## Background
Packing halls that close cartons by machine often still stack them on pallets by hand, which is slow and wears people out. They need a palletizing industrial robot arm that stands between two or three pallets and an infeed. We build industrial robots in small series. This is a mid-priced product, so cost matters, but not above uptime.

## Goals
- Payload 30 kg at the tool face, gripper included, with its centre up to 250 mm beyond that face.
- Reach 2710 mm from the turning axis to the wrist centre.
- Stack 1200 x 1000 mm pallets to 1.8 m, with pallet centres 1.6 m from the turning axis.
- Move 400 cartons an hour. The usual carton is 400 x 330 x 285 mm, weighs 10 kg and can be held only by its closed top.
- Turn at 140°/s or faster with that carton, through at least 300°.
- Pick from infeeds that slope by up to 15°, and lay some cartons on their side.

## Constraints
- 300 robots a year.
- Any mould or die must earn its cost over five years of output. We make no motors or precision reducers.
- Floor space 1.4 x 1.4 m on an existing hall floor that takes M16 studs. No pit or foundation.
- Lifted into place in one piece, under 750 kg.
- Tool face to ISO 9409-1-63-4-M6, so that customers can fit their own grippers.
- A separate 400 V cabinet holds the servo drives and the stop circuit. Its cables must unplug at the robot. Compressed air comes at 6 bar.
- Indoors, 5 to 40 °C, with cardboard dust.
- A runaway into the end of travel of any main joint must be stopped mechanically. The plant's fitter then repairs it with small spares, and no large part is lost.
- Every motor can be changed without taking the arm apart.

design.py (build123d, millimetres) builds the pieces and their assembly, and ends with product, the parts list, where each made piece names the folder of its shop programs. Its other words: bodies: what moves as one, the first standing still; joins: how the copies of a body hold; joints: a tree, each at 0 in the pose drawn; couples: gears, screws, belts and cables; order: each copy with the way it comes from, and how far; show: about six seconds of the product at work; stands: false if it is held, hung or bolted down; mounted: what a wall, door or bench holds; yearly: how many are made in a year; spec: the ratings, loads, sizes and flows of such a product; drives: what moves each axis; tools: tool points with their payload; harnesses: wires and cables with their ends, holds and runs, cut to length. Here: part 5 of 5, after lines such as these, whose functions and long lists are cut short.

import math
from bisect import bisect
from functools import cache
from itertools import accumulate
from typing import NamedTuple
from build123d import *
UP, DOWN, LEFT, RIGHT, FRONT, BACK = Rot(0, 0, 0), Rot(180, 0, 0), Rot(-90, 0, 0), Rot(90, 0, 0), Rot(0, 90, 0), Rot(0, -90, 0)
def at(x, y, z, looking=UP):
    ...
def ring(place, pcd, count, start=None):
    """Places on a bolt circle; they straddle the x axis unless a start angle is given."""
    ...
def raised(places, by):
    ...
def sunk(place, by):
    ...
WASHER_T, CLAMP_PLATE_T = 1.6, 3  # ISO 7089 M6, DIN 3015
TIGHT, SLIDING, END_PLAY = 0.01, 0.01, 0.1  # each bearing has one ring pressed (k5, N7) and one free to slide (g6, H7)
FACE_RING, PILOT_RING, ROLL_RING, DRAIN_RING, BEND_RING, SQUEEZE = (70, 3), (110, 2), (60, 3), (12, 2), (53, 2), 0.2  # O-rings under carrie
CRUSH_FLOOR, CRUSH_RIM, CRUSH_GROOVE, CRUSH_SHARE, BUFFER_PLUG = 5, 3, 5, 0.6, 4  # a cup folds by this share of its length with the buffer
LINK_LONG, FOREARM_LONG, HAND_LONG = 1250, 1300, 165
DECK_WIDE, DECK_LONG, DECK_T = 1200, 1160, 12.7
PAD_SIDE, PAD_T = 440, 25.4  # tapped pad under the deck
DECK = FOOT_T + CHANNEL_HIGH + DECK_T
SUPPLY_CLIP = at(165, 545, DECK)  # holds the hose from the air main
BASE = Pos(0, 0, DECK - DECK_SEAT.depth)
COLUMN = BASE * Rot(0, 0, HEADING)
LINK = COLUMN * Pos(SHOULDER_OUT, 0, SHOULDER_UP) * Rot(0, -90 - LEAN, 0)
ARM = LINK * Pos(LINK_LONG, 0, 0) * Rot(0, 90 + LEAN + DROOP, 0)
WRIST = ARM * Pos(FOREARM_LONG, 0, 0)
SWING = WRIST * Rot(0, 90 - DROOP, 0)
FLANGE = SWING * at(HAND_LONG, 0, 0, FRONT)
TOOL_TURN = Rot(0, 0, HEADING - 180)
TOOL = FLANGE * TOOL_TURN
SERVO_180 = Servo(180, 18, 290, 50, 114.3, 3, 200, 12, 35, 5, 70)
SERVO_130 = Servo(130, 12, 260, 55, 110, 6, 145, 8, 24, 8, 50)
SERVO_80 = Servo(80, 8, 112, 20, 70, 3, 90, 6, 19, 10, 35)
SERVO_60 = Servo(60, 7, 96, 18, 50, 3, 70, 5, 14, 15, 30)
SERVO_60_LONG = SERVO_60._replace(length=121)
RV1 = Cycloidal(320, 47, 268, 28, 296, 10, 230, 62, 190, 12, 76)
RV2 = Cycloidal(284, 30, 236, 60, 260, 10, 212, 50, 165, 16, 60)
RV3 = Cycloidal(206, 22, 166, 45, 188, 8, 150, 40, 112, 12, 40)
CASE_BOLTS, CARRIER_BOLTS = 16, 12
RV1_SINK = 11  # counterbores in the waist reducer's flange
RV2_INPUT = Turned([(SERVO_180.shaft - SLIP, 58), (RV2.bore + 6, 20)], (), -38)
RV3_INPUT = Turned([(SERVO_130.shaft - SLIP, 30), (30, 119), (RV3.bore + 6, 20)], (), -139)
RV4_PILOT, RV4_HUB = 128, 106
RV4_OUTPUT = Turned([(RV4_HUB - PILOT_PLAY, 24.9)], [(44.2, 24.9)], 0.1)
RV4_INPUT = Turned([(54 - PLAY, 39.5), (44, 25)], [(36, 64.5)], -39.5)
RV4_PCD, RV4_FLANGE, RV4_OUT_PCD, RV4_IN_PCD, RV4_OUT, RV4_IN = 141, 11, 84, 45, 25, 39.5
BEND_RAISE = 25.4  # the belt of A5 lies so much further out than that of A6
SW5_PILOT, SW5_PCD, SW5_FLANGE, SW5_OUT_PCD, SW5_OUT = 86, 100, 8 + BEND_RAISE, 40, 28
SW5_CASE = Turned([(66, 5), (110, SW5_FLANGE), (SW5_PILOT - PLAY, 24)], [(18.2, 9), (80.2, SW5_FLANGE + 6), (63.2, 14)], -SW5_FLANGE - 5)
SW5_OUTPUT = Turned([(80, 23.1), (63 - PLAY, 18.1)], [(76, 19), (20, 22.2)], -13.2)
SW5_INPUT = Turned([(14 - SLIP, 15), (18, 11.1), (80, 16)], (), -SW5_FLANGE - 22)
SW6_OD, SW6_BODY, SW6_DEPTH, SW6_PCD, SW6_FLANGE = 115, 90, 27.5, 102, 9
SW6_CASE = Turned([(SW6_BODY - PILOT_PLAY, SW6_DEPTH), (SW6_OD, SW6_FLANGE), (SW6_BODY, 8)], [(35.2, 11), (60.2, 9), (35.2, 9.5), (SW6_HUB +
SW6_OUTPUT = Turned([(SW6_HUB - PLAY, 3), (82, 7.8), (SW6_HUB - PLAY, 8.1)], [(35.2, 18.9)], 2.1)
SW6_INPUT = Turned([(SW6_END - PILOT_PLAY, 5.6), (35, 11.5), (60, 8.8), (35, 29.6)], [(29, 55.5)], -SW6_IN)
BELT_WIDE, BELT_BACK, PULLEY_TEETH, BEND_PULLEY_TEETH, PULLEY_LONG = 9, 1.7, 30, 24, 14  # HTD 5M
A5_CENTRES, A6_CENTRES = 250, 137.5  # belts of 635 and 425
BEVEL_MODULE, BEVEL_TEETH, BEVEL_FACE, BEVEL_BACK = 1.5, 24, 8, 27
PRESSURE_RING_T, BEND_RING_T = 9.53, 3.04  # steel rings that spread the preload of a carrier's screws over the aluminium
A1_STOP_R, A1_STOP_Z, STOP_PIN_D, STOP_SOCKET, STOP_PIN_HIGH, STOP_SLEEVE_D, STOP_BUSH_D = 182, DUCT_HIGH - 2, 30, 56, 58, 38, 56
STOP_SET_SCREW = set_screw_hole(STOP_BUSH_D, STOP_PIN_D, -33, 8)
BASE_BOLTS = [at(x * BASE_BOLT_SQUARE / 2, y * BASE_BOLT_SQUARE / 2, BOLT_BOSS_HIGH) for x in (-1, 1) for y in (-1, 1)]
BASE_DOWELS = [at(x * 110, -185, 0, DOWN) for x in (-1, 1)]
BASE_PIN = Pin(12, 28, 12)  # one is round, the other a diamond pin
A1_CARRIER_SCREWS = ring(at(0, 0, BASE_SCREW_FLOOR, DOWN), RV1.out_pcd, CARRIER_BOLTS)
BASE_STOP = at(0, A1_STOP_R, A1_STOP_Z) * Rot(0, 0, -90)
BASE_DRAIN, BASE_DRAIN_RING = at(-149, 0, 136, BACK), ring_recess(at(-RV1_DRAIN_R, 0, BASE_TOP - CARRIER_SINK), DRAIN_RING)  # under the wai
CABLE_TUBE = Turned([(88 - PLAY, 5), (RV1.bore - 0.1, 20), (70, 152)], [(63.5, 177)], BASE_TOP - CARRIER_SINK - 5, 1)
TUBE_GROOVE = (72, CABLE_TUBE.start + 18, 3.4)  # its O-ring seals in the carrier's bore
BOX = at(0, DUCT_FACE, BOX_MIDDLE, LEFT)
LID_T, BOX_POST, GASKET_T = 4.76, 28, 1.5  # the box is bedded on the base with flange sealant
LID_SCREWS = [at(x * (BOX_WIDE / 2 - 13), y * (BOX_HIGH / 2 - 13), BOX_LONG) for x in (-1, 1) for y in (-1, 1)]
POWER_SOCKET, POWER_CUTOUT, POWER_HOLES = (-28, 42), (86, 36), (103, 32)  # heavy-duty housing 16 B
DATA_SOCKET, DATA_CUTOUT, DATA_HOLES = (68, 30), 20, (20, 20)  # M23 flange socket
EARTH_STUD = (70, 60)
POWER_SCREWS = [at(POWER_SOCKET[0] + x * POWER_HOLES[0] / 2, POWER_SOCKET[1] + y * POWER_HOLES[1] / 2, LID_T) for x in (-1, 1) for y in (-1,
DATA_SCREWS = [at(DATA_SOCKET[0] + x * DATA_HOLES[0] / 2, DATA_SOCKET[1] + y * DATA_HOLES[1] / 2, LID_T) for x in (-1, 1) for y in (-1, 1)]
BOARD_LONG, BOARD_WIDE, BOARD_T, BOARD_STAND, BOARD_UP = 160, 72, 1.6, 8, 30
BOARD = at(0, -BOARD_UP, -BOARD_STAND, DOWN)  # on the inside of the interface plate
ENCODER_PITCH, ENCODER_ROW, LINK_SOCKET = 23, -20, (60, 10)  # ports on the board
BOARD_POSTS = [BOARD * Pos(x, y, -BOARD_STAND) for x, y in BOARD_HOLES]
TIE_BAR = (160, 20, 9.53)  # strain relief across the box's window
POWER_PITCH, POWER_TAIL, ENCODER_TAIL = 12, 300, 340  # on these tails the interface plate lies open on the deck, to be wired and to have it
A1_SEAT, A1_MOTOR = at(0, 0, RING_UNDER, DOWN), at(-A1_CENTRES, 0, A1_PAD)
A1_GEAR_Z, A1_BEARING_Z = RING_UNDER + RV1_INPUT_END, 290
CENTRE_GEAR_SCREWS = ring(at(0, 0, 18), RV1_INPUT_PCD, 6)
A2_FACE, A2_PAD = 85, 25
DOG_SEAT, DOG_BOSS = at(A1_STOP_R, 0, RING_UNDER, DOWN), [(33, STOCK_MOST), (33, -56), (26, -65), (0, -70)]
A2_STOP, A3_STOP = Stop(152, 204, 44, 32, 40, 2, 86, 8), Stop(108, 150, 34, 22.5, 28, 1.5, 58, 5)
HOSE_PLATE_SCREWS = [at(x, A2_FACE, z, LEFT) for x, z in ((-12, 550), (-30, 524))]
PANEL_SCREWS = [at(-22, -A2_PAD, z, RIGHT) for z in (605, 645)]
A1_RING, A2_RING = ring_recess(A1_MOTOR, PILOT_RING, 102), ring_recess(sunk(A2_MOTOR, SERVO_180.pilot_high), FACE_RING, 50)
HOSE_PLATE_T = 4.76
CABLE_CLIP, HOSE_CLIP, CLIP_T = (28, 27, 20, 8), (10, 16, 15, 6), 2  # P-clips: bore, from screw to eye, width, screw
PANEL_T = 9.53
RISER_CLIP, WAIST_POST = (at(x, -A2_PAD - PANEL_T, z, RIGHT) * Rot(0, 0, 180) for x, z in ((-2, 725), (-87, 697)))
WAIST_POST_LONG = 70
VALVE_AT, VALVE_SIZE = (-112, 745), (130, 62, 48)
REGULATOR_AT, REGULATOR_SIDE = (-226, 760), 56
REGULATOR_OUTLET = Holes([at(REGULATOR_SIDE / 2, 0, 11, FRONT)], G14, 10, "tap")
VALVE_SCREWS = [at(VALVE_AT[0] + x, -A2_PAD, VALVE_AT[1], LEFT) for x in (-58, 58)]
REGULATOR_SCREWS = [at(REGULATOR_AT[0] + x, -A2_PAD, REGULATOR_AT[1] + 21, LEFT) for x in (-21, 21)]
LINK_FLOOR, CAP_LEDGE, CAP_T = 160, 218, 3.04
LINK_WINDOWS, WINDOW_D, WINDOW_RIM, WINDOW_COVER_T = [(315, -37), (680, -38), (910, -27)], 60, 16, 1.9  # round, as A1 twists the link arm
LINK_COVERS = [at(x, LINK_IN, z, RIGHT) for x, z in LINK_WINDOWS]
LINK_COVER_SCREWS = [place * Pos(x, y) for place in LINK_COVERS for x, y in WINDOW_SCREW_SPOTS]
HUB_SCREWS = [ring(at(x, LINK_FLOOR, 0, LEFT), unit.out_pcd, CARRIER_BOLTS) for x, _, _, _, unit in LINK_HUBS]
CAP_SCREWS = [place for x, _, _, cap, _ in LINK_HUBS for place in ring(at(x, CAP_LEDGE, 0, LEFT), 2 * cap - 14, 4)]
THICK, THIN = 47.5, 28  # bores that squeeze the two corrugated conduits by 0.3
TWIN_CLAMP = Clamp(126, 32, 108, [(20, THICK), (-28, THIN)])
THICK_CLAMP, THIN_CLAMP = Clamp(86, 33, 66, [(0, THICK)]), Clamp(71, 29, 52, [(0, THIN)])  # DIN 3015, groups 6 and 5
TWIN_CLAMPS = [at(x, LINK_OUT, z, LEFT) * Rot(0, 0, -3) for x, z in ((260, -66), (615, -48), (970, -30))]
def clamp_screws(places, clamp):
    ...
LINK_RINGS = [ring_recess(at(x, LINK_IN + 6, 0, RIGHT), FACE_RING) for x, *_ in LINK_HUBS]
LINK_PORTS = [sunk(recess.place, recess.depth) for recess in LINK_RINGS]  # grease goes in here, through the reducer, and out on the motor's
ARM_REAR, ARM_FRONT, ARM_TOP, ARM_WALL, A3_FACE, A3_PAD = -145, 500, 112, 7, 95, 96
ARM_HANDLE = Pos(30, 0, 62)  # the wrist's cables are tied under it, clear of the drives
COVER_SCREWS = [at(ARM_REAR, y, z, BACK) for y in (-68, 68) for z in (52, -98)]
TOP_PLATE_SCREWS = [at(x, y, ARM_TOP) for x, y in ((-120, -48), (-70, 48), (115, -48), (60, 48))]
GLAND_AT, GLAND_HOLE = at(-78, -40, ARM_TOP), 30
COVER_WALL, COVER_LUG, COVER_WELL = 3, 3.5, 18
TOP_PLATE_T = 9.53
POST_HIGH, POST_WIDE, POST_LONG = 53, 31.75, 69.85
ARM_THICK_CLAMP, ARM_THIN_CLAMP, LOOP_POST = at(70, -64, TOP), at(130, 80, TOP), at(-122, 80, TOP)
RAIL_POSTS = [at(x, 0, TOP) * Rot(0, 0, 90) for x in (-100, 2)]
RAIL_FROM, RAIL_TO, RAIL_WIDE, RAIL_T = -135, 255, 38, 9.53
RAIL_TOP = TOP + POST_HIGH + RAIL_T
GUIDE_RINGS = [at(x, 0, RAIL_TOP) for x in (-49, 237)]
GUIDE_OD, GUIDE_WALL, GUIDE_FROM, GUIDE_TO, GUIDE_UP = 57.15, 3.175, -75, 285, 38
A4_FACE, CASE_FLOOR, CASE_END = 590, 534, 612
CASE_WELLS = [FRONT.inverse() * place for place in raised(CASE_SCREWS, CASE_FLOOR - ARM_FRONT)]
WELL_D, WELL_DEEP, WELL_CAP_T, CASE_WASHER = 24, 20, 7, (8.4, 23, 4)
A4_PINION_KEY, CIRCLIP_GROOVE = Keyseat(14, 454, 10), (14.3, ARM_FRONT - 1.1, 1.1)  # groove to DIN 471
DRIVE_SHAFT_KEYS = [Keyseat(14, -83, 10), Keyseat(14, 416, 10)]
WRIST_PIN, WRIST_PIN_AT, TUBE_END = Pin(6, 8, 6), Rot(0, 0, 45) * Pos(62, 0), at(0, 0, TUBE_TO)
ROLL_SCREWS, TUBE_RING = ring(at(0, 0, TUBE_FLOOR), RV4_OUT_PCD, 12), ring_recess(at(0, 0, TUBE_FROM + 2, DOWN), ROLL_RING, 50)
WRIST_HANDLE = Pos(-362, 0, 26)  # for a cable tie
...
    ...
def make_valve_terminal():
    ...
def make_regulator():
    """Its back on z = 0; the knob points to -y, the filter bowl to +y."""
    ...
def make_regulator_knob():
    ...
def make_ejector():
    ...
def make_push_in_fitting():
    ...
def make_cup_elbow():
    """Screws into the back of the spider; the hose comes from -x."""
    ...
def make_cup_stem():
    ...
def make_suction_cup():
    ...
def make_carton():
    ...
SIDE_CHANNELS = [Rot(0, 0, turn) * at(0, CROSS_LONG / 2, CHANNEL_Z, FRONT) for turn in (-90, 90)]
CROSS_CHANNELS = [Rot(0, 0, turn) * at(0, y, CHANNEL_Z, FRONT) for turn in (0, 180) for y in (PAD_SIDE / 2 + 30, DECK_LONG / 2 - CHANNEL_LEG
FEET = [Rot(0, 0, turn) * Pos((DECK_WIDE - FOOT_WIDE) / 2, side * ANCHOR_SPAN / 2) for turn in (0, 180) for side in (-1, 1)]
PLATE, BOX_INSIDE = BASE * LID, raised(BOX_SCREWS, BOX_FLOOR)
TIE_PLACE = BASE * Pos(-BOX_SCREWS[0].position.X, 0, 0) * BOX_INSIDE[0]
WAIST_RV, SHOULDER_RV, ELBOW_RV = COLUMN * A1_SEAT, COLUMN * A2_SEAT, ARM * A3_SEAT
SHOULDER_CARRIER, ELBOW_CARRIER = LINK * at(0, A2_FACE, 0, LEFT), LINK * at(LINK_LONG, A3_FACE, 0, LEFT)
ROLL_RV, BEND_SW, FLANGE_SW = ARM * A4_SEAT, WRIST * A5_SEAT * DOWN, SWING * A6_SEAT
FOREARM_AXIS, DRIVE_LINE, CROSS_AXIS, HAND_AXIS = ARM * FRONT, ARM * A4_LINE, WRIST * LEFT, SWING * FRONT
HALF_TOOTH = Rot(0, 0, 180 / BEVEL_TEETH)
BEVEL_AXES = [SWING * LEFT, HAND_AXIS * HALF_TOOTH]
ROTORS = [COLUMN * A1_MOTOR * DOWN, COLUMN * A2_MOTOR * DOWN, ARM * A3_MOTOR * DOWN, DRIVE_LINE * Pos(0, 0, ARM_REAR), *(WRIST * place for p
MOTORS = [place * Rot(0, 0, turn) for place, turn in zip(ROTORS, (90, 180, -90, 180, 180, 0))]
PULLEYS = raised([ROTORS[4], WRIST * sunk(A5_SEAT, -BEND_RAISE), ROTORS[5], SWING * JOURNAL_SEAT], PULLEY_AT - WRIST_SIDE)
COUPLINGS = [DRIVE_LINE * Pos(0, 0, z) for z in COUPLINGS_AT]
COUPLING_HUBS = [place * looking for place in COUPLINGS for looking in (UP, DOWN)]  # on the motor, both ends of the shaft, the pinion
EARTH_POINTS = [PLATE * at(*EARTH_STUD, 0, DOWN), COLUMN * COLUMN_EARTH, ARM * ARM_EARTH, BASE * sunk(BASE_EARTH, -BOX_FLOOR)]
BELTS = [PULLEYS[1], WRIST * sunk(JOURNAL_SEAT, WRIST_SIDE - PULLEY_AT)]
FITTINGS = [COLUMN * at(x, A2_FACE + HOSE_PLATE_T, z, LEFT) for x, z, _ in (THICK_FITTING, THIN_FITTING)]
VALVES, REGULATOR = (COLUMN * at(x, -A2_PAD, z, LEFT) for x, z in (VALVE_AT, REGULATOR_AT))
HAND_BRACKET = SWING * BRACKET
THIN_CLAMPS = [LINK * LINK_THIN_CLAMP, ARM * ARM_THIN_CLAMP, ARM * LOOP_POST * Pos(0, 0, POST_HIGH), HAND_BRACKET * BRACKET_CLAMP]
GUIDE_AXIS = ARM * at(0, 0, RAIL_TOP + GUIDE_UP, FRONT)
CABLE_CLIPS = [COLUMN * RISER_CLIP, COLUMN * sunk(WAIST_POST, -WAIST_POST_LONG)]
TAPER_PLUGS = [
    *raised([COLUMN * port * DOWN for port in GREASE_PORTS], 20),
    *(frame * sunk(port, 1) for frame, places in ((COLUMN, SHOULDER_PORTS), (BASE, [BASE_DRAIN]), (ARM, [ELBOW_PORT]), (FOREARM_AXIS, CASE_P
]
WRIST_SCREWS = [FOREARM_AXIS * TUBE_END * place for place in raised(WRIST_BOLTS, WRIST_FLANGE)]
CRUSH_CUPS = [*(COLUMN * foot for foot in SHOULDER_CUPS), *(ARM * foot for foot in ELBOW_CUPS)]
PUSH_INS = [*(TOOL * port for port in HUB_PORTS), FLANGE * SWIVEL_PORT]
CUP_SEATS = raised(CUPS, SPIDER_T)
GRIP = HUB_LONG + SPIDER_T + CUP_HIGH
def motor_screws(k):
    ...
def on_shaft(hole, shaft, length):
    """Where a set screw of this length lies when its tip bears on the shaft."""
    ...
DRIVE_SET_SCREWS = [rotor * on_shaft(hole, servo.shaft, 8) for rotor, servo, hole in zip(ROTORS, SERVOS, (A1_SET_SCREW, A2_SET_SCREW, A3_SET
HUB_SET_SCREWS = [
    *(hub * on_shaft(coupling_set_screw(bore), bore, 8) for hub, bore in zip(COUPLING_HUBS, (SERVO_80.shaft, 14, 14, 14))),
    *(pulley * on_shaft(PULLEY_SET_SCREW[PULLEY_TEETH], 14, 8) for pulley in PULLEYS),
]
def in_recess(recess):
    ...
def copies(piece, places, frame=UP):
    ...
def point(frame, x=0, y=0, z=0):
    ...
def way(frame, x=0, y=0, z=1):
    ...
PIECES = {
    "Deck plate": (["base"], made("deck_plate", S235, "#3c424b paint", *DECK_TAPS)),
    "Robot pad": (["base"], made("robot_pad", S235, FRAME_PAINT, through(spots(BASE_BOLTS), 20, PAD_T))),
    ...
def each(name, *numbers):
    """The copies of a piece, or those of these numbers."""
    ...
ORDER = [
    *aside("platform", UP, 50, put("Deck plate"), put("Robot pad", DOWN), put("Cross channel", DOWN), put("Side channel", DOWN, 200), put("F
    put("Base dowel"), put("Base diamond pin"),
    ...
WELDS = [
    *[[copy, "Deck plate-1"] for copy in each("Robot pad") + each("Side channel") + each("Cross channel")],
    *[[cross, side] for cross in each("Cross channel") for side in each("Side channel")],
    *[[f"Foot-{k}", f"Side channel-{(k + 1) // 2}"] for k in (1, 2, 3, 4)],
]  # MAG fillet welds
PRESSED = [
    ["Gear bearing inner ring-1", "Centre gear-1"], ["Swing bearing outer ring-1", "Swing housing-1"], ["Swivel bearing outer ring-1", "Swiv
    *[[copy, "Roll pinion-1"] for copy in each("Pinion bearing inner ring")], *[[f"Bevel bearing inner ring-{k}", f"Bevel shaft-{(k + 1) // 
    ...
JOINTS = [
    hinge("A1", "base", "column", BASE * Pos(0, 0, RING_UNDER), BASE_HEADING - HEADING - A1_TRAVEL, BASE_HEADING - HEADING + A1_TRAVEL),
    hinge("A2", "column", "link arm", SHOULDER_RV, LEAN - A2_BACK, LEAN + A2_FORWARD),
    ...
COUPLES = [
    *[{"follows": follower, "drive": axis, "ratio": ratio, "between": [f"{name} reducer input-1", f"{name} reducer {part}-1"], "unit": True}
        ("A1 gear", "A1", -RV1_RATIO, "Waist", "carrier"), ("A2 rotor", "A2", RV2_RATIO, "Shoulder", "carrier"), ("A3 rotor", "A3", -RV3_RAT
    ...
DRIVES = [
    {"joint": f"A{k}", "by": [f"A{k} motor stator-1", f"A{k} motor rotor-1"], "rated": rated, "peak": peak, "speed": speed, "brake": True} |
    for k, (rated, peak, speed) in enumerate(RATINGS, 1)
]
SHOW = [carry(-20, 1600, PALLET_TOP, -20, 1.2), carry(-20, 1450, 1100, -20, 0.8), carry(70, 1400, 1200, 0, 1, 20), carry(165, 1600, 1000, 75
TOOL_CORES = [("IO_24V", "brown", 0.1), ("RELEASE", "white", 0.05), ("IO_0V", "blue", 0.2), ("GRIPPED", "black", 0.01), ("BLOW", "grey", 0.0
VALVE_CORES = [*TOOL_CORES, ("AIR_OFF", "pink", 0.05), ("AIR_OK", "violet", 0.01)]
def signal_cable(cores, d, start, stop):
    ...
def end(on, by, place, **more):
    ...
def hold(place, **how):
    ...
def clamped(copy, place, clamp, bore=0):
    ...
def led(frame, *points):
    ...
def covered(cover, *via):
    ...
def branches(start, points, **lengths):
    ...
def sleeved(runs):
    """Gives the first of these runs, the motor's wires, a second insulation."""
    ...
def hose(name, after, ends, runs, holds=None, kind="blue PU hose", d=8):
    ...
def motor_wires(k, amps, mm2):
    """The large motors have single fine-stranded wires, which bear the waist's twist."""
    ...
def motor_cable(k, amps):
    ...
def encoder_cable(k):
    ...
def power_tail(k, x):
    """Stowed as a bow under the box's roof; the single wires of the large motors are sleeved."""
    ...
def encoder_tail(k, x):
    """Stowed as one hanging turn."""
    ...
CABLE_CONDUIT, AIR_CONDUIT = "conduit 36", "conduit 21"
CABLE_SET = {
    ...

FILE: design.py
    "holds": {
        "box": hold(TIE_PLACE * Pos(0, -22, 33), tie="Tie post-1"),
        **{name: hold(CABLE_CLIPS[k - 1] * clip_eye(*CABLE_CLIP), by=f"Cable clip-{k}") for k, name in enumerate(("riser", "waist"), 1)},
        "gland": hold(FITTINGS[0] * Pos(0, 0, 16), by="Cable conduit fitting-1"),
        **{f"link{k}": clamped(f"Twin clamp-{k}", LINK * place, TWIN_CLAMP) for k, place in enumerate(TWIN_CLAMPS, 1)},
        "arm": clamped("Cable clamp-1", ARM * ARM_THICK_CLAMP, THICK_CLAMP),
        "grommet": hold(ARM * GLAND_AT * Pos(0, 0, 3), by="Grommet-1"),
        "bridge": hold(ARM * ARM_HANDLE * at(0, 0, -7.5, FRONT), tie="Arm housing-1"),
        "wrist": hold(WRIST * WRIST_HANDLE * at(0, 0, -7.5, FRONT), tie="Wrist housing-1"),
    },

    "runs": [
        *[power_tail(k, POWER_SOCKET[0] + POWER_PITCH * (k - 4)) for k in range(1, 9)],
        *[encoder_tail(k, ENCODER_PITCH * (k - 3.5)) for k in range(1, 7)],
        ["base", 115, "box"],
        ["riser", 210, *led(COLUMN, (30, -30, 790)), "valve"],
        covered("sleeve", "box", 915, *led(BASE, (0, 110, 50), (0, 30, 70), (0, 0, 165), (0, 0, 322)), *led(COLUMN, (20, -45, 490)), "riser", 215, *led(COLUMN, (-17, -86, 788)), "waist"),
        ["waist", 395, *led(COLUMN, (-30, -120, 520), (40, -70, 440)), "column"],
        *sleeved(branches("waist", led(COLUMN, (-70, -125, 520), (-120, -105, 440)), m1=375, e1=410)),
        *sleeved(branches("waist", led(COLUMN, (-35, -118, 590), (25, -145, 552)), m2=275, e2=290)),
        covered("sleeve", "waist", 480, *led(COLUMN, (-48, -115, 520), (-24, -60, 420), (-20, 0, 408)), "gland"),
        covered(
            CABLE_CONDUIT, "gland", 880, *led(COLUMN, (-10, 200, 415), (75, 275, 425), (189, 285, 457), (248, 285, 545), (215, 280, 674)), "link1", 356, "link2", 356, "link3",
            1000, *led(ARM, (168, 265, 4), (229, 230, 86), (323, 140, 122), (345, 30, 120), (220, -60, 145)), "arm",
        ),
        *sleeved(branches("arm", led(ARM, (-5, -125, 140)), m3=265, e3=270)),
        covered("sleeve", "arm", 205, *led(ARM, (-40, -52, 178)), "grommet"),
        *branches("grommet", led(ARM, (-100, -20, 58), (-150, 0, 55), (-215, 0, 62), (-243, 0, 35)), m4=335, e4=300),
        ["grommet", 215, *led(ARM, (-100, -20, 58), (-150, -12, 48), (-162, 0, 24)), "housing"],
        covered("braid", "grommet", 155, *led(ARM, (-55, -30, 68)), "bridge", 918, *led(ARM, (400, 0, 6), (490, 0, 0), (640, 0, 0)), "wrist"),
        *branches("wrist", led(WRIST, (-300, 25, 10), (-275, 60, 0), (-235, 64, 0), (-209, 30, 0)), m5=260, e5=275),
        *branches("wrist", led(WRIST, (-290, -10, 40), (-220, -35, 40), (-185, -35, 20)), m6=250, e6=250),
    ],
    "wires": [
        *[wire for k, size in enumerate(((6.5, 1.5), (15, 4), (6.5, 1.5)), 1) for wire in motor_wires(k, *size)],
        *[["PE", f"x8.{pin}", f"{link}.1", "2.5 mm2 green-yellow flex"] for pin, link in enumerate(("column", "housing", "base"), 1)],
    ],
    "cables": [
        *[motor_cable(k, amps) for k, amps in enumerate((2, 1.8, 1.2), 4)],
        *[encoder_cable(k) for k in range(1, 7)],
        signal_cable(VALVE_CORES, 6, "x7", "valve"),
    ],
}
DATA_LEAD = {
    "name": "Data lead", "after": "Board screw-1",
    "ends": {"socket": end("Data socket-1", "solder", PLATE * at(*DATA_SOCKET, LID_T - 10, DOWN), pitch=3), "board": {"board": "Encoder board-1", "ref": "J7"}},
    "runs": [covered("twisted", "socket", 95, "board")],
    "wires": [[net, f"socket.{pin}", f"board.{pin}", f"AWG24 {colour}", 0.2] for pin, (net, colour) in enumerate(zip(("+24V", "GND", "LINK_A", "LINK_B"), ("red", "black", "green", "yellow")), 1)],
}
EARTH_LEAD = {
    "name": "Earth lead", "after": "Board screw-1",
    "ends": {"socket": end("Power socket-1", "ferrule", PLATE * at(POWER_SOCKET[0] + 36, POWER_SOCKET[1] + 12, LID_T - 18, DOWN)), "stud": end("Earth screw-1", "ring M6", PLATE * at(*EARTH_STUD, 0, BACK), row=way(PLATE * DOWN))},
    "runs": [["socket", 95, *led(PLATE, (25, 56, -48)), "stud"]],
    "wires": [["PE", "socket.1", "stud.1", "4 mm2 green-yellow"]],
}
EJECTOR = HAND_BRACKET * EJECTOR_AT * Pos(0, 0, EJECTOR_SIZE[2] / 2)
AIR_LINE = hose(
    "Air line", "Air clamp screw-5", [end("Valve terminal-1", "fitting", VALVES * Pos(40, 0, VALVE_SIZE[2])), end("Ejector-1", "fitting", EJECTOR * at(30, -EJECTOR_SIZE[1] / 2, 0, RIGHT))],
    [
        ["a", 420, *led(COLUMN, (-75, 65, 700), (-82, 45, 560), (-45, 34, 480), (-5, 50, 472)), "gland"],
        ["terminal", 335, *led(COLUMN, (-84, 10, 620), (-84, 40, 550), (-45, 36, 478), (-5, 50, 472)), "gland"],
        covered(
            AIR_CONDUIT, "gland", 720, *led(COLUMN, (0, 210, 472), (70, 285, 480), (160, 290, 505), (197, 285, 565), (168, 280, 660)), "link1", 356, "link2", 356, "link3", 146, "clamp1",
            600, *led(ARM, (85, 262, 10), (190, 215, 100), (232, 120, 140)), "clamp2",
        ),
        ["clamp2", 265, "clamp3"],
        covered(
            AIR_CONDUIT, "clamp3", 2500, *led(ARM, (-270, 150, 212), (-390, 60, 205), (-330, -70, 215), (-140, 0, 222), (300, 0, 222), (474, 10, 185), (766, 55, 135), (1120, 130, 70)), "clamp4",
        ),
        ["clamp4", 165, "b"],
        ["clamp4", 125, "tool"],
    ],
    {
        "gland": hold(FITTINGS[1] * Pos(0, 0, 16), by="Air conduit fitting-1"),
        **{f"link{k}": clamped(f"Twin clamp-{k}", LINK * place, TWIN_CLAMP, 1) for k, place in enumerate(TWIN_CLAMPS, 1)},
        **{f"clamp{k}": clamped(f"Air hose clamp-{k}", place, THIN_CLAMP) for k, place in enumerate(THIN_CLAMPS, 1)},
    },
)
AIR_LINE["ends"] |= {
    "terminal": end("Valve terminal-1", "M12 5", VALVES * at(40, VALVE_SIZE[1] / 2, 13, LEFT)),
    "tool": end("Ejector-1", "M8 5", EJECTOR * at(12, -EJECTOR_SIZE[1] / 2, 0, RIGHT)),
}
AIR_LINE["cables"].append(signal_cable(TOOL_CORES, 5, "terminal", "tool"))
SUPPLY_EYE = SUPPLY_CLIP * clip_eye(*HOSE_CLIP)
AIR_SUPPLY = hose(
    "Air supply", "Supply clip screw-1",
    [{"by": "open", "at": point(SUPPLY_EYE, z=35), "out": way(SUPPLY_EYE * DOWN)}, end("Regulator-1", "fitting", REGULATOR * at(-REGULATOR_SIDE / 2, 0, 24, BACK))],
    [["a", 35, "deck", 1460, *led(BASE, (170, 440, 8), (330, 380, 8), (400, 480, 8), (290, 470, 30)), *led(COLUMN, (-400, -170, 200), (-428, -95, 430), (-408, -50, 603), (-345, -20, 715)), "b"]],
    {"deck": hold(SUPPLY_EYE, by="Supply clip-1")}, "white PU hose", 10,
)
HARNESSES = [
    CABLE_SET, DATA_LEAD, EARTH_LEAD, AIR_SUPPLY, AIR_LINE,
    hose("Vacuum hose", "Push-in fitting-5", [end("Ejector-1", "fitting", EJECTOR * at(-30, EJECTOR_SIZE[1] / 2, 0, LEFT)), end("Push-in fitting-5", "fitting", PUSH_INS[4] * Pos(0, 0, 17))], [["a", 100, "b"]]),
    *[
        hose(  # each port feeds the next cup round, in a bow that can be pushed home
            f"Cup hose {k}", "Gripper screw-1",
            [end(f"Push-in fitting-{k}", "fitting", PUSH_INS[k - 1] * Pos(0, 0, 17)), end(f"Cup elbow-{k % 4 + 1}", "fitting", TOOL * CUPS[k % 4] * at(-22, 0, PORT_Z - HUB_LONG, BACK))],
            [["a", 185, *led(TOOL * Rot(0, 0, 90 * k - 45), (92, 40, PORT_Z), (72, 95, PORT_Z)), "b"]],
        )
        for k in (1, 2, 3, 4)
    ],
]

if __name__ == "__main__":
    assembly = Compound(children=[
        Pos(0, 0, DECK - DECK_T) * make_deck_plate(),  # Deck plate-1
        Pos(0, 0, DECK - DECK_T - PAD_T) * make_robot_pad(),  # Robot pad-1
        *copies(make_side_channel(), SIDE_CHANNELS),  # Side channel
        *copies(make_cross_channel(), CROSS_CHANNELS),  # Cross channel
        *copies(make_foot(), FEET),  # Foot
        BASE * make_base(),  # Base-1
        *copies(cap_screw(20, 70), BASE_BOLTS, BASE),  # Base bolt
        BASE * sunk(BASE_DOWELS[0], BASE_PIN.head) * dowel(BASE_PIN.d, BASE_PIN.shank + BASE_PIN.head),  # Base dowel-1
        BASE * BASE_DOWELS[1] * DOWN * diamond_pin(BASE_PIN),  # Base diamond pin-1
        BASE * make_cable_tube(),  # Cable tube-1
        BASE * Pos(0, 0, TUBE_GROOVE[1] + TUBE_GROOVE[2] / 2) * o_ring(72, 2.5),  # Tube O-ring-1
        BASE * in_recess(BASE_DRAIN_RING) * o_ring(*DRAIN_RING),  # Drain O-ring-1
        BASE * Pos(0, 0, end_of(CABLE_TUBE)) * make_waist_grommet(),  # Waist grommet-1
        sunk(PLATE, GASKET_T) * make_box_gasket(),  # Box gasket-1
        BASE * BOX * make_junction_box(),  # Junction box-1
        TIE_PLACE * make_tie_bar(),  # Tie bar-1
        TIE_PLACE * Pos(0, 0, TIE_BAR[2]) * make_tie_post(),  # Tie post-1
        *copies(cap_screw(8, 20), BOX_INSIDE[1::2], BASE),  # Box screw
        *copies(cap_screw(8, 30), raised(BOX_INSIDE[::2], TIE_BAR[2]), BASE),  # Tie bar screw
        PLATE * make_interface_plate(),  # Interface plate-1
        *copies(cap_screw(6, 20), raised(LID_SCREWS, GASKET_T + LID_T), BASE * BOX),  # Interface plate screw
        PLATE * Pos(*POWER_SOCKET, LID_T) * make_power_socket(),  # Power socket-1
        *copies(cap_screw(4, 8), raised(POWER_SCREWS, 4), PLATE),  # Power socket screw
        PLATE * Pos(*DATA_SOCKET, LID_T) * make_data_socket(),  # Data socket-1
        *copies(cap_screw(3, 6), raised(DATA_SCREWS, 3), PLATE),  # Data socket screw
        SUPPLY_CLIP * p_clip(*HOSE_CLIP),  # Supply clip-1
        SUPPLY_CLIP * Pos(0, 0, CLIP_T) * cap_screw(6, 12),  # Supply clip screw-1
        *copies(tube(6.4, 11, 0.7), EARTH_POINTS),  # Earth lock washer
        PLATE * at(*EARTH_STUD, -0.7, DOWN) * cap_screw(6, 25),  # Earth screw-1
        *copies(nut(6, 10, 5.2), [Pos(*EARTH_STUD, LID_T + z) for z in (0, 5.2 + 2 * WASHER_T)], PLATE),  # Earth nut
        *copies(washer(), [Pos(*EARTH_STUD, LID_T + 5.2 + z) for z in (0, WASHER_T)], PLATE),  # Earth washer
        EARTH_POINTS[3] * Pos(0, 0, 0.7) * cap_screw(6, 20),  # Base bonding screw-1
        *copies(cap_screw(6, 10), raised(EARTH_POINTS[1:3], 0.7)),  # Bonding screw
        PLATE * BOARD * make_encoder_board(),  # Encoder board-1
        *copies(nut(3, 5.5, BOARD_STAND), BOARD_POSTS, PLATE),  # Board post
        *copies(cap_screw(3, 5), raised(BOARD_POSTS, BOARD_STAND + BOARD_T), PLATE),  # Board screw
        *copies(cap_screw(3, 8), raised([p * DOWN for p in BOARD_POSTS], LID_T), PLATE),  # Board post screw
        BASE * BASE_STOP * make_stop_bush(),  # Stop bush-1
        BASE * BASE_STOP * make_stop_pin(),  # Stop pin-1
        BASE * BASE_STOP * on_shaft(STOP_SET_SCREW, STOP_PIN_D, 12) * set_screw(8, 12),  # Stop set screw-1
        BASE * BASE_STOP * tube(STOP_PIN_D - 1, STOP_SLEEVE_D, STOP_PIN_HIGH - 2),  # Stop sleeve-1
        *copies(make_shoulder_crush_cup(), CRUSH_CUPS[:2]),  # Shoulder crush cup
        *copies(make_elbow_crush_cup(), CRUSH_CUPS[2:]),  # Elbow crush cup
        *copies(buffer(A2_STOP), CRUSH_CUPS[:2]),  # Shoulder buffer
        *copies(buffer(A3_STOP), CRUSH_CUPS[2:]),  # Elbow buffer
        *copies(cap_screw(8, 20), raised(CRUSH_CUPS, CRUSH_FLOOR)),  # Buffer screw
        WAIST_RV * cycloidal_case(RV1),  # Waist reducer case-1
        BASE * A1_SEAT * cycloidal_carrier(RV1),  # Waist reducer carrier-1
        sunk(WAIST_RV, 5) * o_ring(263, 3),  # Waist O-ring-1
        WAIST_RV * make_waist_reducer_input(),  # Waist reducer input-1
        COLUMN * Pos(0, 0, A1_GEAR_Z) * make_centre_gear(),  # Centre gear-1
        *copies(cap_screw(6, 30), CENTRE_GEAR_SCREWS, COLUMN * Pos(0, 0, A1_GEAR_Z)),  # Centre gear screw
        COLUMN * Pos(0, 0, A1_BEARING_Z) * bearing_inner("6816"),  # Gear bearing inner ring-1
        COLUMN * Pos(0, 0, A1_BEARING_Z) * bearing_outer("6816"),  # Gear bearing outer ring-1
        COLUMN * at(0, 0, A1_BEARING_Z + 21, DOWN) * shaft_seal(70, 90, 10),  # Tube seal-1
        COLUMN * make_column(),  # Column-1
        COLUMN * DOG_SEAT * make_stop_dog(),  # Stop dog-1
        *copies(make_taper_plug(), TAPER_PLUGS),  # Taper plug
        *copies(cap_screw(10, 55), ring(at(0, 0, RV1.flange - RV1_SINK), RV1.pcd, CASE_BOLTS), WAIST_RV),  # Waist case screw
        *copies(cap_screw(12, 45), A1_CARRIER_SCREWS, BASE),  # Waist carrier screw
        ROTORS[0] * make_waist_pinion(),  # Waist pinion-1
        COLUMN * in_recess(A1_RING) * o_ring(*PILOT_RING),  # Waist motor O-ring-1
        *copies(o_ring(*FACE_RING), [COLUMN * in_recess(A2_RING), *(LINK * in_recess(recess) for recess in LINK_RINGS)]),  # Face O-ring
        *copies(set_screw(6, 8), DRIVE_SET_SCREWS),  # Drive set screw
        MOTORS[0] * servo_stator(SERVO_130),  # A1 motor stator-1
        ROTORS[0] * servo_rotor(SERVO_130),  # A1 motor rotor-1
        MOTORS[0] * servo_brake(SERVO_130),  # A1 motor brake-1
        MOTORS[0] * servo_encoder(SERVO_130),  # A1 motor encoder-1
        *copies(cap_screw(8, 25), motor_screws(0)),  # A1 motor screw
        MOTORS[1] * servo_stator(SERVO_180),  # A2 motor stator-1
        ROTORS[1] * servo_rotor(SERVO_180),  # A2 motor rotor-1
        MOTORS[1] * servo_brake(SERVO_180),  # A2 motor brake-1
        MOTORS[1] * servo_encoder(SERVO_180),  # A2 motor encoder-1
        *copies(cap_screw(12, 40), motor_screws(1)),  # A2 motor screw
        MOTORS[2] * servo_stator(SERVO_130),  # A3 motor stator-1
        ROTORS[2] * servo_rotor(SERVO_130),  # A3 motor rotor-1
        MOTORS[2] * servo_brake(SERVO_130),  # A3 motor brake-1
        MOTORS[2] * servo_encoder(SERVO_130),  # A3 motor encoder-1
        *copies(cap_screw(8, 25), motor_screws(2)),  # A3 motor screw
        MOTORS[3] * servo_stator(SERVO_80),  # A4 motor stator-1
        ROTORS[3] * servo_rotor(SERVO_80),  # A4 motor rotor-1
        MOTORS[3] * servo_brake(SERVO_80),  # A4 motor brake-1
        MOTORS[3] * servo_encoder(SERVO_80),  # A4 motor encoder-1
        *copies(cap_screw(6, 20), motor_screws(3)),  # A4 motor screw
        MOTORS[4] * servo_stator(SERVO_60_LONG),  # A5 motor stator-1
        ROTORS[4] * servo_rotor(SERVO_60_LONG),  # A5 motor rotor-1
        MOTORS[4] * servo_brake(SERVO_60_LONG),  # A5 motor brake-1
        MOTORS[4] * servo_encoder(SERVO_60_LONG),  # A5 motor encoder-1
        *copies(cap_screw(5, 12), motor_screws(4)),  # A5 motor screw
        MOTORS[5] * servo_stator(SERVO_60),  # A6 motor stator-1
        ROTORS[5] * servo_rotor(SERVO_60),  # A6 motor rotor-1
        MOTORS[5] * servo_brake(SERVO_60),  # A6 motor brake-1
        MOTORS[5] * servo_encoder(SERVO_60),  # A6 motor encoder-1
        *copies(cap_screw(5, 12), motor_screws(5)),  # A6 motor screw
        SHOULDER_RV * cycloidal_case(RV2),  # Shoulder reducer case-1
        SHOULDER_CARRIER * cycloidal_carrier(RV2),  # Shoulder reducer carrier-1
        sunk(SHOULDER_RV, 5) * o_ring(231, 3),  # Shoulder O-ring-1
        SHOULDER_RV * input_gear(RV2_INPUT, 30),  # Shoulder reducer input-1
        ROTORS[1] * make_shoulder_sleeve(),  # Shoulder sleeve-1
        sunk(SHOULDER_RV, RV2.depth + 12) * shaft_seal(55, 72, 8),  # Shoulder seal-1
        *copies(cap_screw(10, 50), ring(at(0, 0, RV2.flange), RV2.pcd, CASE_BOLTS), SHOULDER_RV),  # Shoulder case screw
        COLUMN * at(0, A2_FACE + HOSE_PLATE_T, 0, RIGHT) * make_hose_plate(),  # Hose plate-1
        *copies(cap_screw(8, 20), raised(HOSE_PLATE_SCREWS, HOSE_PLATE_T), COLUMN),  # Hose plate screw
        COLUMN * WAIST_POST * Rot(0, 0, 30) * nut(8, 13, WAIST_POST_LONG),  # Waist post-1
        *copies(p_clip(*CABLE_CLIP), CABLE_CLIPS),  # Cable clip
        *copies(cap_screw(8, 12), raised(CABLE_CLIPS, CLIP_T)),  # Cable clip screw
        COLUMN * WAIST_POST * at(0, 0, -PANEL_T, DOWN) * cap_screw(8, 20),  # Waist post screw-1
        FITTINGS[0] * conduit_fitting(50, THICK),  # Cable conduit fitting-1
        sunk(FITTINGS[0], HOSE_PLATE_T) * DOWN * nut(50, 57, 7),  # Cable conduit nut-1
        FITTINGS[1] * conduit_fitting(32, THIN),  # Air conduit fitting-1
        sunk(FITTINGS[1], HOSE_PLATE_T) * DOWN * nut(32, 38, 7),  # Air conduit nut-1
        COLUMN * at(0, -A2_PAD, 0, RIGHT) * make_air_panel(),  # Air panel-1
        *copies(cap_screw(8, 25), raised(PANEL_SCREWS, PANEL_T), COLUMN),  # Air panel screw
        VALVES * make_valve_terminal(),  # Valve terminal-1
        *copies(cap_screw(4, 30), raised(VALVE_SCREWS, 22), COLUMN),  # Valve screw
        REGULATOR * make_regulator(),  # Regulator-1
        REGULATOR * REGULATOR_OUTLET.places[0] * make_nipple(),  # Nipple-1
        REGULATOR * make_regulator_knob(),  # Regulator knob-1
        *copies(cap_screw(4, 55), raised(REGULATOR_SCREWS, 47), COLUMN),  # Regulator screw
        LINK * make_link_arm(),  # Link arm-1
        LINK * at(0, LINK_FLOOR, 0, LEFT) * make_shoulder_pressure_ring(),  # Shoulder pressure ring-1
        LINK * at(LINK_LONG, LINK_FLOOR, 0, LEFT) * make_elbow_pressure_ring(),  # Elbow pressure ring-1
        *copies(cap_screw(16, 60), raised(HUB_SCREWS[0], PRESSURE_RING_T), LINK),  # Shoulder carrier screw
        *copies(cap_screw(12, 50), raised(HUB_SCREWS[1], PRESSURE_RING_T), LINK),  # Elbow carrier screw
        *copies(make_screw_plug(), [at(x, LINK_FLOOR, z, LEFT) for x, z in spots(LINK_PORTS, "XZ")], LINK),  # Grease plug
        LINK * at(0, CAP_LEDGE, 0, LEFT) * make_shoulder_cap(),  # Shoulder cap-1
        LINK * at(LINK_LONG, CAP_LEDGE, 0, LEFT) * make_elbow_cap(),  # Elbow cap-1
        *copies(cap_screw(5, 12), raised(CAP_SCREWS, CAP_T), LINK),  # Cap screw
        *copies(make_access_cover(), LINK_COVERS, LINK),  # Access cover
        *copies(cap_screw(5, 12), raised(LINK_COVER_SCREWS, WINDOW_COVER_T), LINK),  # Access cover screw
        *copies(make_twin_clamp(), TWIN_CLAMPS + upper(TWIN_CLAMPS, TWIN_CLAMP), LINK),  # Twin clamp
        *copies(washer(), raised(clamp_screws(TWIN_CLAMPS, TWIN_CLAMP), 2 * TWIN_CLAMP.high), LINK),  # Twin clamp washer
        *copies(cap_screw(6, 75), raised(clamp_screws(TWIN_CLAMPS, TWIN_CLAMP), 2 * TWIN_CLAMP.high + WASHER_T), LINK),  # Twin clamp screw
        *copies(make_thin_clamp(), THIN_CLAMPS + upper(THIN_CLAMPS, THIN_CLAMP)),  # Air hose clamp
        *copies(clamp_half(THIN_CLAMP.length, CLAMP_PLATE_T, THIN_CLAMP.screws, []), raised(THIN_CLAMPS, 2 * THIN_CLAMP.high)),  # Air clamp plate
        *copies(cap_screw(6, 70), raised(clamp_screws(THIN_CLAMPS[:2] + THIN_CLAMPS[3:], THIN_CLAMP), 2 * THIN_CLAMP.high + CLAMP_PLATE_T)),  # Air clamp screw
        *copies(cap_screw(6, 120), raised(clamp_screws(THIN_CLAMPS[2:3], THIN_CLAMP), 2 * THIN_CLAMP.high + CLAMP_PLATE_T)),  # Loop clamp screw
        ELBOW_RV * cycloidal_case(RV3),  # Elbow reducer case-1
        ELBOW_CARRIER * cycloidal_carrier(RV3),  # Elbow reducer carrier-1
        sunk(ELBOW_RV, 5) * o_ring(161, 3),  # Elbow O-ring-1
        ELBOW_RV * input_gear(RV3_INPUT, 25),  # Elbow reducer input-1
        ROTORS[2] * make_elbow_sleeve(),  # Elbow sleeve-1
        sunk(ELBOW_RV, RV3.depth + 11) * shaft_seal(30, 47, 7),  # Elbow seal-1
        *copies(cap_screw(8, 40), ring(at(0, 0, RV3.flange), RV3.pcd, CASE_BOLTS), ELBOW_RV),  # Elbow case screw
        ARM * make_arm_housing(),  # Arm housing-1
        ARM * make_rear_cover(),  # Rear cover-1
        *copies(washer(), raised(COVER_SCREWS, COVER_LUG), ARM),  # Rear cover washer
        *copies(cap_screw(6, 16), raised(COVER_SCREWS, COVER_LUG + WASHER_T), ARM),  # Rear cover screw
        ARM * Pos(0, 0, ARM_TOP) * make_top_plate(),  # Top plate-1
        *copies(cap_screw(8, 25), raised(TOP_PLATE_SCREWS, TOP_PLATE_T), ARM),  # Top plate screw
        ARM * GLAND_AT * Pos(0, 0, TOP_PLATE_T) * make_grommet(),  # Grommet-1
        *copies(make_thick_clamp(), [ARM_THICK_CLAMP, *upper([ARM_THICK_CLAMP], THICK_CLAMP)], ARM),  # Cable clamp
        ARM * ARM_THICK_CLAMP * Pos(0, 0, 2 * THICK_CLAMP.high) * clamp_half(THICK_CLAMP.length, CLAMP_PLATE_T, THICK_CLAMP.screws, []),  # Cable clamp plate-1
        *copies(cap_screw(6, 75), raised(clamp_screws([ARM_THICK_CLAMP], THICK_CLAMP), 2 * THICK_CLAMP.high + CLAMP_PLATE_T), ARM),  # Cable clamp screw
        *copies(make_post(), [LOOP_POST, *RAIL_POSTS], ARM),  # Post
        ARM * Pos(0, 0, RAIL_TOP - RAIL_T) * make_rail(),  # Rail-1
        *copies(cap_screw(6, 70), raised(clamp_screws(RAIL_POSTS, THIN_CLAMP), POST_HIGH + RAIL_T), ARM),  # Rail screw
        *copies(make_guide_ring(), [p * at(0, 0, GUIDE_UP, FRONT) for p in GUIDE_RINGS], ARM),  # Guide ring
        *copies(cap_screw(6, 16), GUIDE_RING_SCREWS, ARM),  # Guide ring screw
        *copies(make_knob(), raised(GUIDE_RINGS, GUIDE_UP + GUIDE_OD / 2), ARM),  # Guide knob
        GUIDE_AXIS * make_guide_tube(),  # Guide tube-1
        *copies(make_trumpet(), (at(0, 0, GUIDE_FROM, DOWN), at(0, 0, GUIDE_TO)), GUIDE_AXIS),  # Trumpet
        FOREARM_AXIS * make_gear_case(),  # Gear case-1
        *copies(tube(*CASE_WASHER), raised(CASE_WELLS, -WELL_DEEP), FOREARM_AXIS),  # Gear case washer
        *copies(cap_screw(8, 35), raised(CASE_WELLS, CASE_WASHER[2] - WELL_DEEP), FOREARM_AXIS),  # Gear case screw
        *copies(make_sealing_cap(), CASE_WELLS, FOREARM_AXIS),  # Sealing cap
        FOREARM_AXIS * Pos(0, 0, CASE_FLOOR - 8) * shaft_seal(32, 45, 7),  # Liner seal-1
        DRIVE_LINE * Pos(0, 0, ARM_FRONT + 8) * shaft_seal(15, 24, 7),  # Pinion seal-1
        sunk(ROLL_RV, 5) * o_ring(RV4_PILOT - 5, 3),  # Roll O-ring-1
        FOREARM_AXIS * in_recess(TUBE_RING) * o_ring(*ROLL_RING),  # Forearm O-ring-1
        DRIVE_LINE * make_drive_shaft(),  # Drive shaft-1

        COUPLING_HUBS[0] * coupling_hub(SERVO_80.shaft),  # Motor hub-1
        *copies(coupling_hub(14), COUPLING_HUBS[1:]),  # Shaft hub
        *copies(make_coupling_spider(), COUPLINGS),  # Coupling spider
        *copies(parallel_key(14, 10), [*(DRIVE_LINE * Pos(0, 0, key.z) for key in (*DRIVE_SHAFT_KEYS, A4_PINION_KEY)), *raised(BEVEL_AXES, BEVEL_SHAFT_KEYS[1].z)]),  # Shaft key
        DRIVE_LINE * make_roll_pinion(),  # Roll pinion-1
        *copies(bearing_inner("6902"), (Pos(0, 0, ARM_FRONT), Pos(0, 0, CASE_FLOOR - 7)), DRIVE_LINE),  # Pinion bearing inner ring
        *copies(bearing_outer("6902"), (Pos(0, 0, ARM_FRONT), Pos(0, 0, CASE_FLOOR - 7)), DRIVE_LINE),  # Pinion bearing outer ring
        DRIVE_LINE * Pos(0, 0, ARM_FRONT - 1) * make_circlip(),  # Circlip-1
        sunk(ROLL_RV, RV4_IN) * make_roll_gear(),  # Roll gear-1
        *copies(cap_screw(4, 16), ROLL_GEAR_HOLES.places, sunk(ROLL_RV, RV4_IN)),  # Roll gear screw
        ROLL_RV * make_roll_reducer_case(),  # Roll reducer case-1
        ROLL_RV * plain(RV4_OUTPUT, RV4_OUTPUT_HOLES),  # Roll reducer output-1
        ROLL_RV * plain(RV4_INPUT, RV4_INPUT_HOLES),  # Roll reducer input-1
        *copies(cap_screw(5, 20), ring(at(0, 0, RV4_FLANGE), RV4_PCD, 12), ROLL_RV),  # Roll case screw
        FOREARM_AXIS * make_forearm_tube(),  # Forearm tube-1
        *copies(washer(), ROLL_SCREWS, FOREARM_AXIS),  # Roll output washer
        *copies(cap_screw(6, 25), raised(ROLL_SCREWS, WASHER_T), FOREARM_AXIS),  # Roll output screw
        FOREARM_AXIS * make_liner(),  # Liner-1
        WRIST * make_wrist_housing(),  # Wrist housing-1
        FOREARM_AXIS * TUBE_END * WRIST_PIN_AT * diamond_pin(WRIST_PIN),  # Wrist diamond pin-1
        *copies(washer(), WRIST_SCREWS),  # Wrist washer
        *copies(cap_screw(6, 30), raised(WRIST_SCREWS, WASHER_T)),  # Wrist screw
        *copies(make_motor_plate(), WRIST_MOTORS, WRIST),  # Motor plate
        *copies(cap_screw(5, 16), raised(MOTOR_PLATE_SCREWS[4:], MOTOR_PLATE_T), WRIST),  # Motor plate screw
        *copies(make_motor_bar(), [at(0, y, BEND_RAISE / 2, FRONT) for _, y in MOTOR_PLATE_SPOTS[:2]], WRIST * MOTOR_SEATS[0]),  # Motor bar
        *copies(cap_screw(5, 40), raised(MOTOR_PLATE_SCREWS[:4], BEND_RAISE + MOTOR_PLATE_T), WRIST),  # Motor bar screw
        PULLEYS[0] * timing_pulley(BEND_PULLEY_TEETH, 1.5),  # Bend pulley-1
        PULLEYS[2] * timing_pulley(PULLEY_TEETH, 1.5),  # Motor pulley-1
        *copies(timing_pulley(PULLEY_TEETH, 0), PULLEYS[1::2]),  # Driven pulley
        *copies(set_screw(5, 8), HUB_SET_SCREWS),  # Hub set screw
        BELTS[0] * belt(A5_CENTRES, BEND_PULLEY_TEETH),  # A5 belt-1
        BELTS[1] * belt(A6_CENTRES, PULLEY_TEETH),  # A6 belt-1
        WRIST * sunk(JOURNAL_SEAT, -GASKET_T) * make_wrist_cover(),  # Wrist cover-1
        *copies(cap_screw(5, 30), raised(SIDE_COVER_SCREWS[5:], GASKET_T + SIDE_COVER_GRIP), WRIST),  # Wrist cover screw
        WRIST * sunk(A5_SEAT, -GASKET_T) * make_bend_cover(),  # Bend cover-1
        *copies(cap_screw(5, 55), raised(SIDE_COVER_SCREWS[:5], GASKET_T + SIDE_COVER_GRIP + BEND_RAISE), WRIST),  # Bend cover screw
        *copies(make_cover_gasket(), WRIST_SIDES, WRIST),  # Cover gasket
        BEND_SW * reducer_case(SW5_CASE, SW5_PCD, 12, 0, SW5_FLANGE),  # Bend reducer case-1
        SWING * A5_SEAT * DOWN * plain(SW5_OUTPUT, SW5_OUTPUT_HOLES),  # Bend reducer output-1
        BEND_SW * input_gear(SW5_INPUT, 11),  # Bend reducer input-1
        *copies(cap_screw(5, 45), ring(at(0, 0, SW5_FLANGE), SW5_PCD, 12), WRIST * A5_SEAT),  # Bend case screw
        CROSS_AXIS * make_journal(),  # Journal-1
        *copies(cap_screw(5, 16), JOURNAL_HOLES.places, CROSS_AXIS),  # Journal screw
        CROSS_AXIS * Pos(0, 0, SWING_BEARING_AT) * bearing_inner("6908"),  # Swing bearing inner ring-1
        CROSS_AXIS * Pos(0, 0, SWING_BEARING_AT) * bearing_outer("6908"),  # Swing bearing outer ring-1
        SWING * make_swing_housing(),  # Swing housing-1
        CROSS_AXIS * at(0, 0, SWING_HALF, DOWN) * shaft_seal(*SWING_SEAL),  # Swing seal-1
        SWING * in_recess(BEND_GROOVE) * o_ring(*BEND_RING),  # Bend O-ring-1
        SWING * at(0, -SWING_ROOM - BEND_RING_T, 0, LEFT) * make_bend_pressure_ring(),  # Bend pressure ring-1
        *copies(cap_screw(8, 20), ring(at(0, -SWING_ROOM, 0, LEFT), SW5_OUT_PCD, 8), SWING),  # Bend output screw
        *copies(shaft_seal(12, 24, 7), [axis * at(0, 0, BEVEL_BACK + 16, DOWN) for axis in BEVEL_AXES]),  # Bevel seal
        *copies(make_bevel_shaft(), BEVEL_AXES),  # Bevel shaft
        *copies(make_mitre_gear(), BEVEL_AXES),  # Mitre gear
        *copies(parallel_key(10, 10), raised(BEVEL_AXES, BEVEL_SHAFT_KEYS[0].z)),  # Mitre key
        *copies(bearing_inner("6001"), [axis * Pos(0, 0, z) for axis in BEVEL_AXES for z in BEVEL_BEARINGS]),  # Bevel bearing inner ring
        *copies(bearing_outer("6001"), [axis * Pos(0, 0, z) for axis in BEVEL_AXES for z in BEVEL_BEARINGS]),  # Bevel bearing outer ring
        HAND_AXIS * make_cartridge(),  # Cartridge-1
        HAND_AXIS * Pos(0, 0, CARTRIDGE_GROOVE[1] + CARTRIDGE_GROOVE[2] / 2) * o_ring(CARTRIDGE_GROOVE[0], 2.5),  # Cartridge O-ring-1
        *copies(cap_screw(4, 16), CARTRIDGE_HOLES.places, HAND_AXIS),  # Cartridge screw
        FLANGE_SW * reducer_case(SW6_CASE, SW6_PCD, len(SW6_BOLTS), SW6_FLANGE, SW6_FLANGE, 4),  # Flange reducer case-1
        FLANGE_SW * TOOL_TURN * plain(SW6_OUTPUT, SW6_OUTPUT_HOLES),  # Flange reducer output-1
        FLANGE_SW * HALF_TOOTH * plain(SW6_INPUT, SW6_INPUT_HOLES),  # Flange reducer input-1
        FLANGE_SW * HALF_TOOTH * make_input_hub(),  # Input hub-1
        *copies(cap_screw(3, 10), INPUT_HUB_HOLES.places, FLANGE_SW * HALF_TOOTH),  # Input hub screw
        *copies(cap_screw(4, 20), raised(FLANGE_CASE_BOLTS, SW6_FLANGE), FLANGE_SW),  # Flange case screw
        *copies(cap_screw(4, 25), raised(BRACKET_BOLTS, SW6_FLANGE + BRACKET_T), FLANGE_SW),  # Bracket screw
        TOOL * make_tool_flange(),  # Tool flange-1
        *copies(cap_screw(4, 20), raised(FLANGE_SCREWS, -TOOL_SINK), TOOL),  # Tool flange screw
        TOOL * TOOL_DOWEL[0] * diamond_pin(TOOL_PIN),  # Tool dowel-1
        HAND_BRACKET * make_hose_bracket(),  # Hose bracket-1
        HAND_BRACKET * at(0, MAST_FACE, 0, RIGHT) * make_hose_mast(),  # Hose mast-1
        *copies(cap_screw(6, 16), MAST_SCREWS, HAND_BRACKET),  # Mast screw
        HAND_BRACKET * EJECTOR_AT * make_ejector(),  # Ejector-1
        *copies(cap_screw(4, 35), raised(EJECTOR_SCREWS, EJECTOR_SIZE[2]), HAND_BRACKET),  # Ejector screw
        FLANGE * make_swivel_ring(),  # Swivel ring-1
        FLANGE * Pos(0, 0, SWIVEL.start - RETAINER_T) * make_swivel_retainer(),  # Swivel retainer-1
        *copies(cap_screw(3, 8), raised(RETAINER_SCREWS, RETAINER_T), FLANGE),  # Retainer screw
        FLANGE * SWIVEL_PIN * make_spacer(),  # Spacer-1
        FLANGE * SWIVEL_PIN * Pos(0, 0, SPACER_LONG) * cap_screw(5, 40),  # Swivel screw-1
        TOOL * Pos(0, 0, END_PLAY) * bearing_inner("6815"),  # Swivel bearing inner ring-1
        FLANGE * Pos(0, 0, END_PLAY) * bearing_outer("6815"),  # Swivel bearing outer ring-1
        TOOL * make_gripper_hub(),  # Gripper hub-1
        *copies(o_ring(76, 2.5), [Pos(0, 0, z + wide / 2) for _, z, wide in HUB_GROOVES[::2]], TOOL),  # Hub O-ring
        TOOL * Pos(0, 0, HUB_LONG) * make_screw_plug(),  # Hub plug-1
        *copies(make_push_in_fitting(), PUSH_INS),  # Push-in fitting
        TOOL * Pos(0, 0, HUB_LONG) * make_spider(),  # Spider-1
        *copies(cap_screw(6, 80), raised(TOOL_SCREWS, HUB_LONG + SPIDER_T), TOOL),  # Gripper screw
        *copies(make_cup_elbow(), CUPS, TOOL),  # Cup elbow
        *copies(make_cup_stem(), CUP_SEATS, TOOL),  # Cup stem
        *copies(make_suction_cup(), CUP_SEATS, TOOL),  # Suction cup
        TOOL * Pos(0, 0, GRIP) * make_carton(),  # Carton-1
    ])

product = {
    "name": "Six-axis palletizing robot, 30 kg, 2710 mm reach",
    "yearly": 300,
    "pieces": {name: spec for name, (_, spec) in PIECES.items()},
    "bodies": {body: [f"{name}-{k}" for name, (bodies, _) in PIECES.items() for k, on in enumerate(bodies, 1) if on == body] for body in ["base", *(joint["moves"] for joint in JOINTS)]},
    "joins": [[*pair, "weld"] for pair in WELDS] + [[*pair, "press"] for pair in PRESSED] + [[copy, "Guide tube-1", "glue"] for copy in each("Trumpet")],
    "joints": JOINTS,
    "couples": COUPLES,
    "drives": DRIVES,
    "tools": [{"on": "Tool flange-1", "at": point(TOOL), "payload_kg": 30}],
    "harnesses": HARNESSES,
    "order": ORDER,
    "show": SHOW,
    "spec": {"grams": 595000, "volts": 400, "flows": [{"of": "air", "bar": 0.8, "in": point(PUSH_INS[1], z=-3), "out": point(PUSH_INS[4], z=-3)}]},
    "stands": False,
    "mounted": each("Foot"),  # on four M16 studs in the floor, inside the cell's fence
}
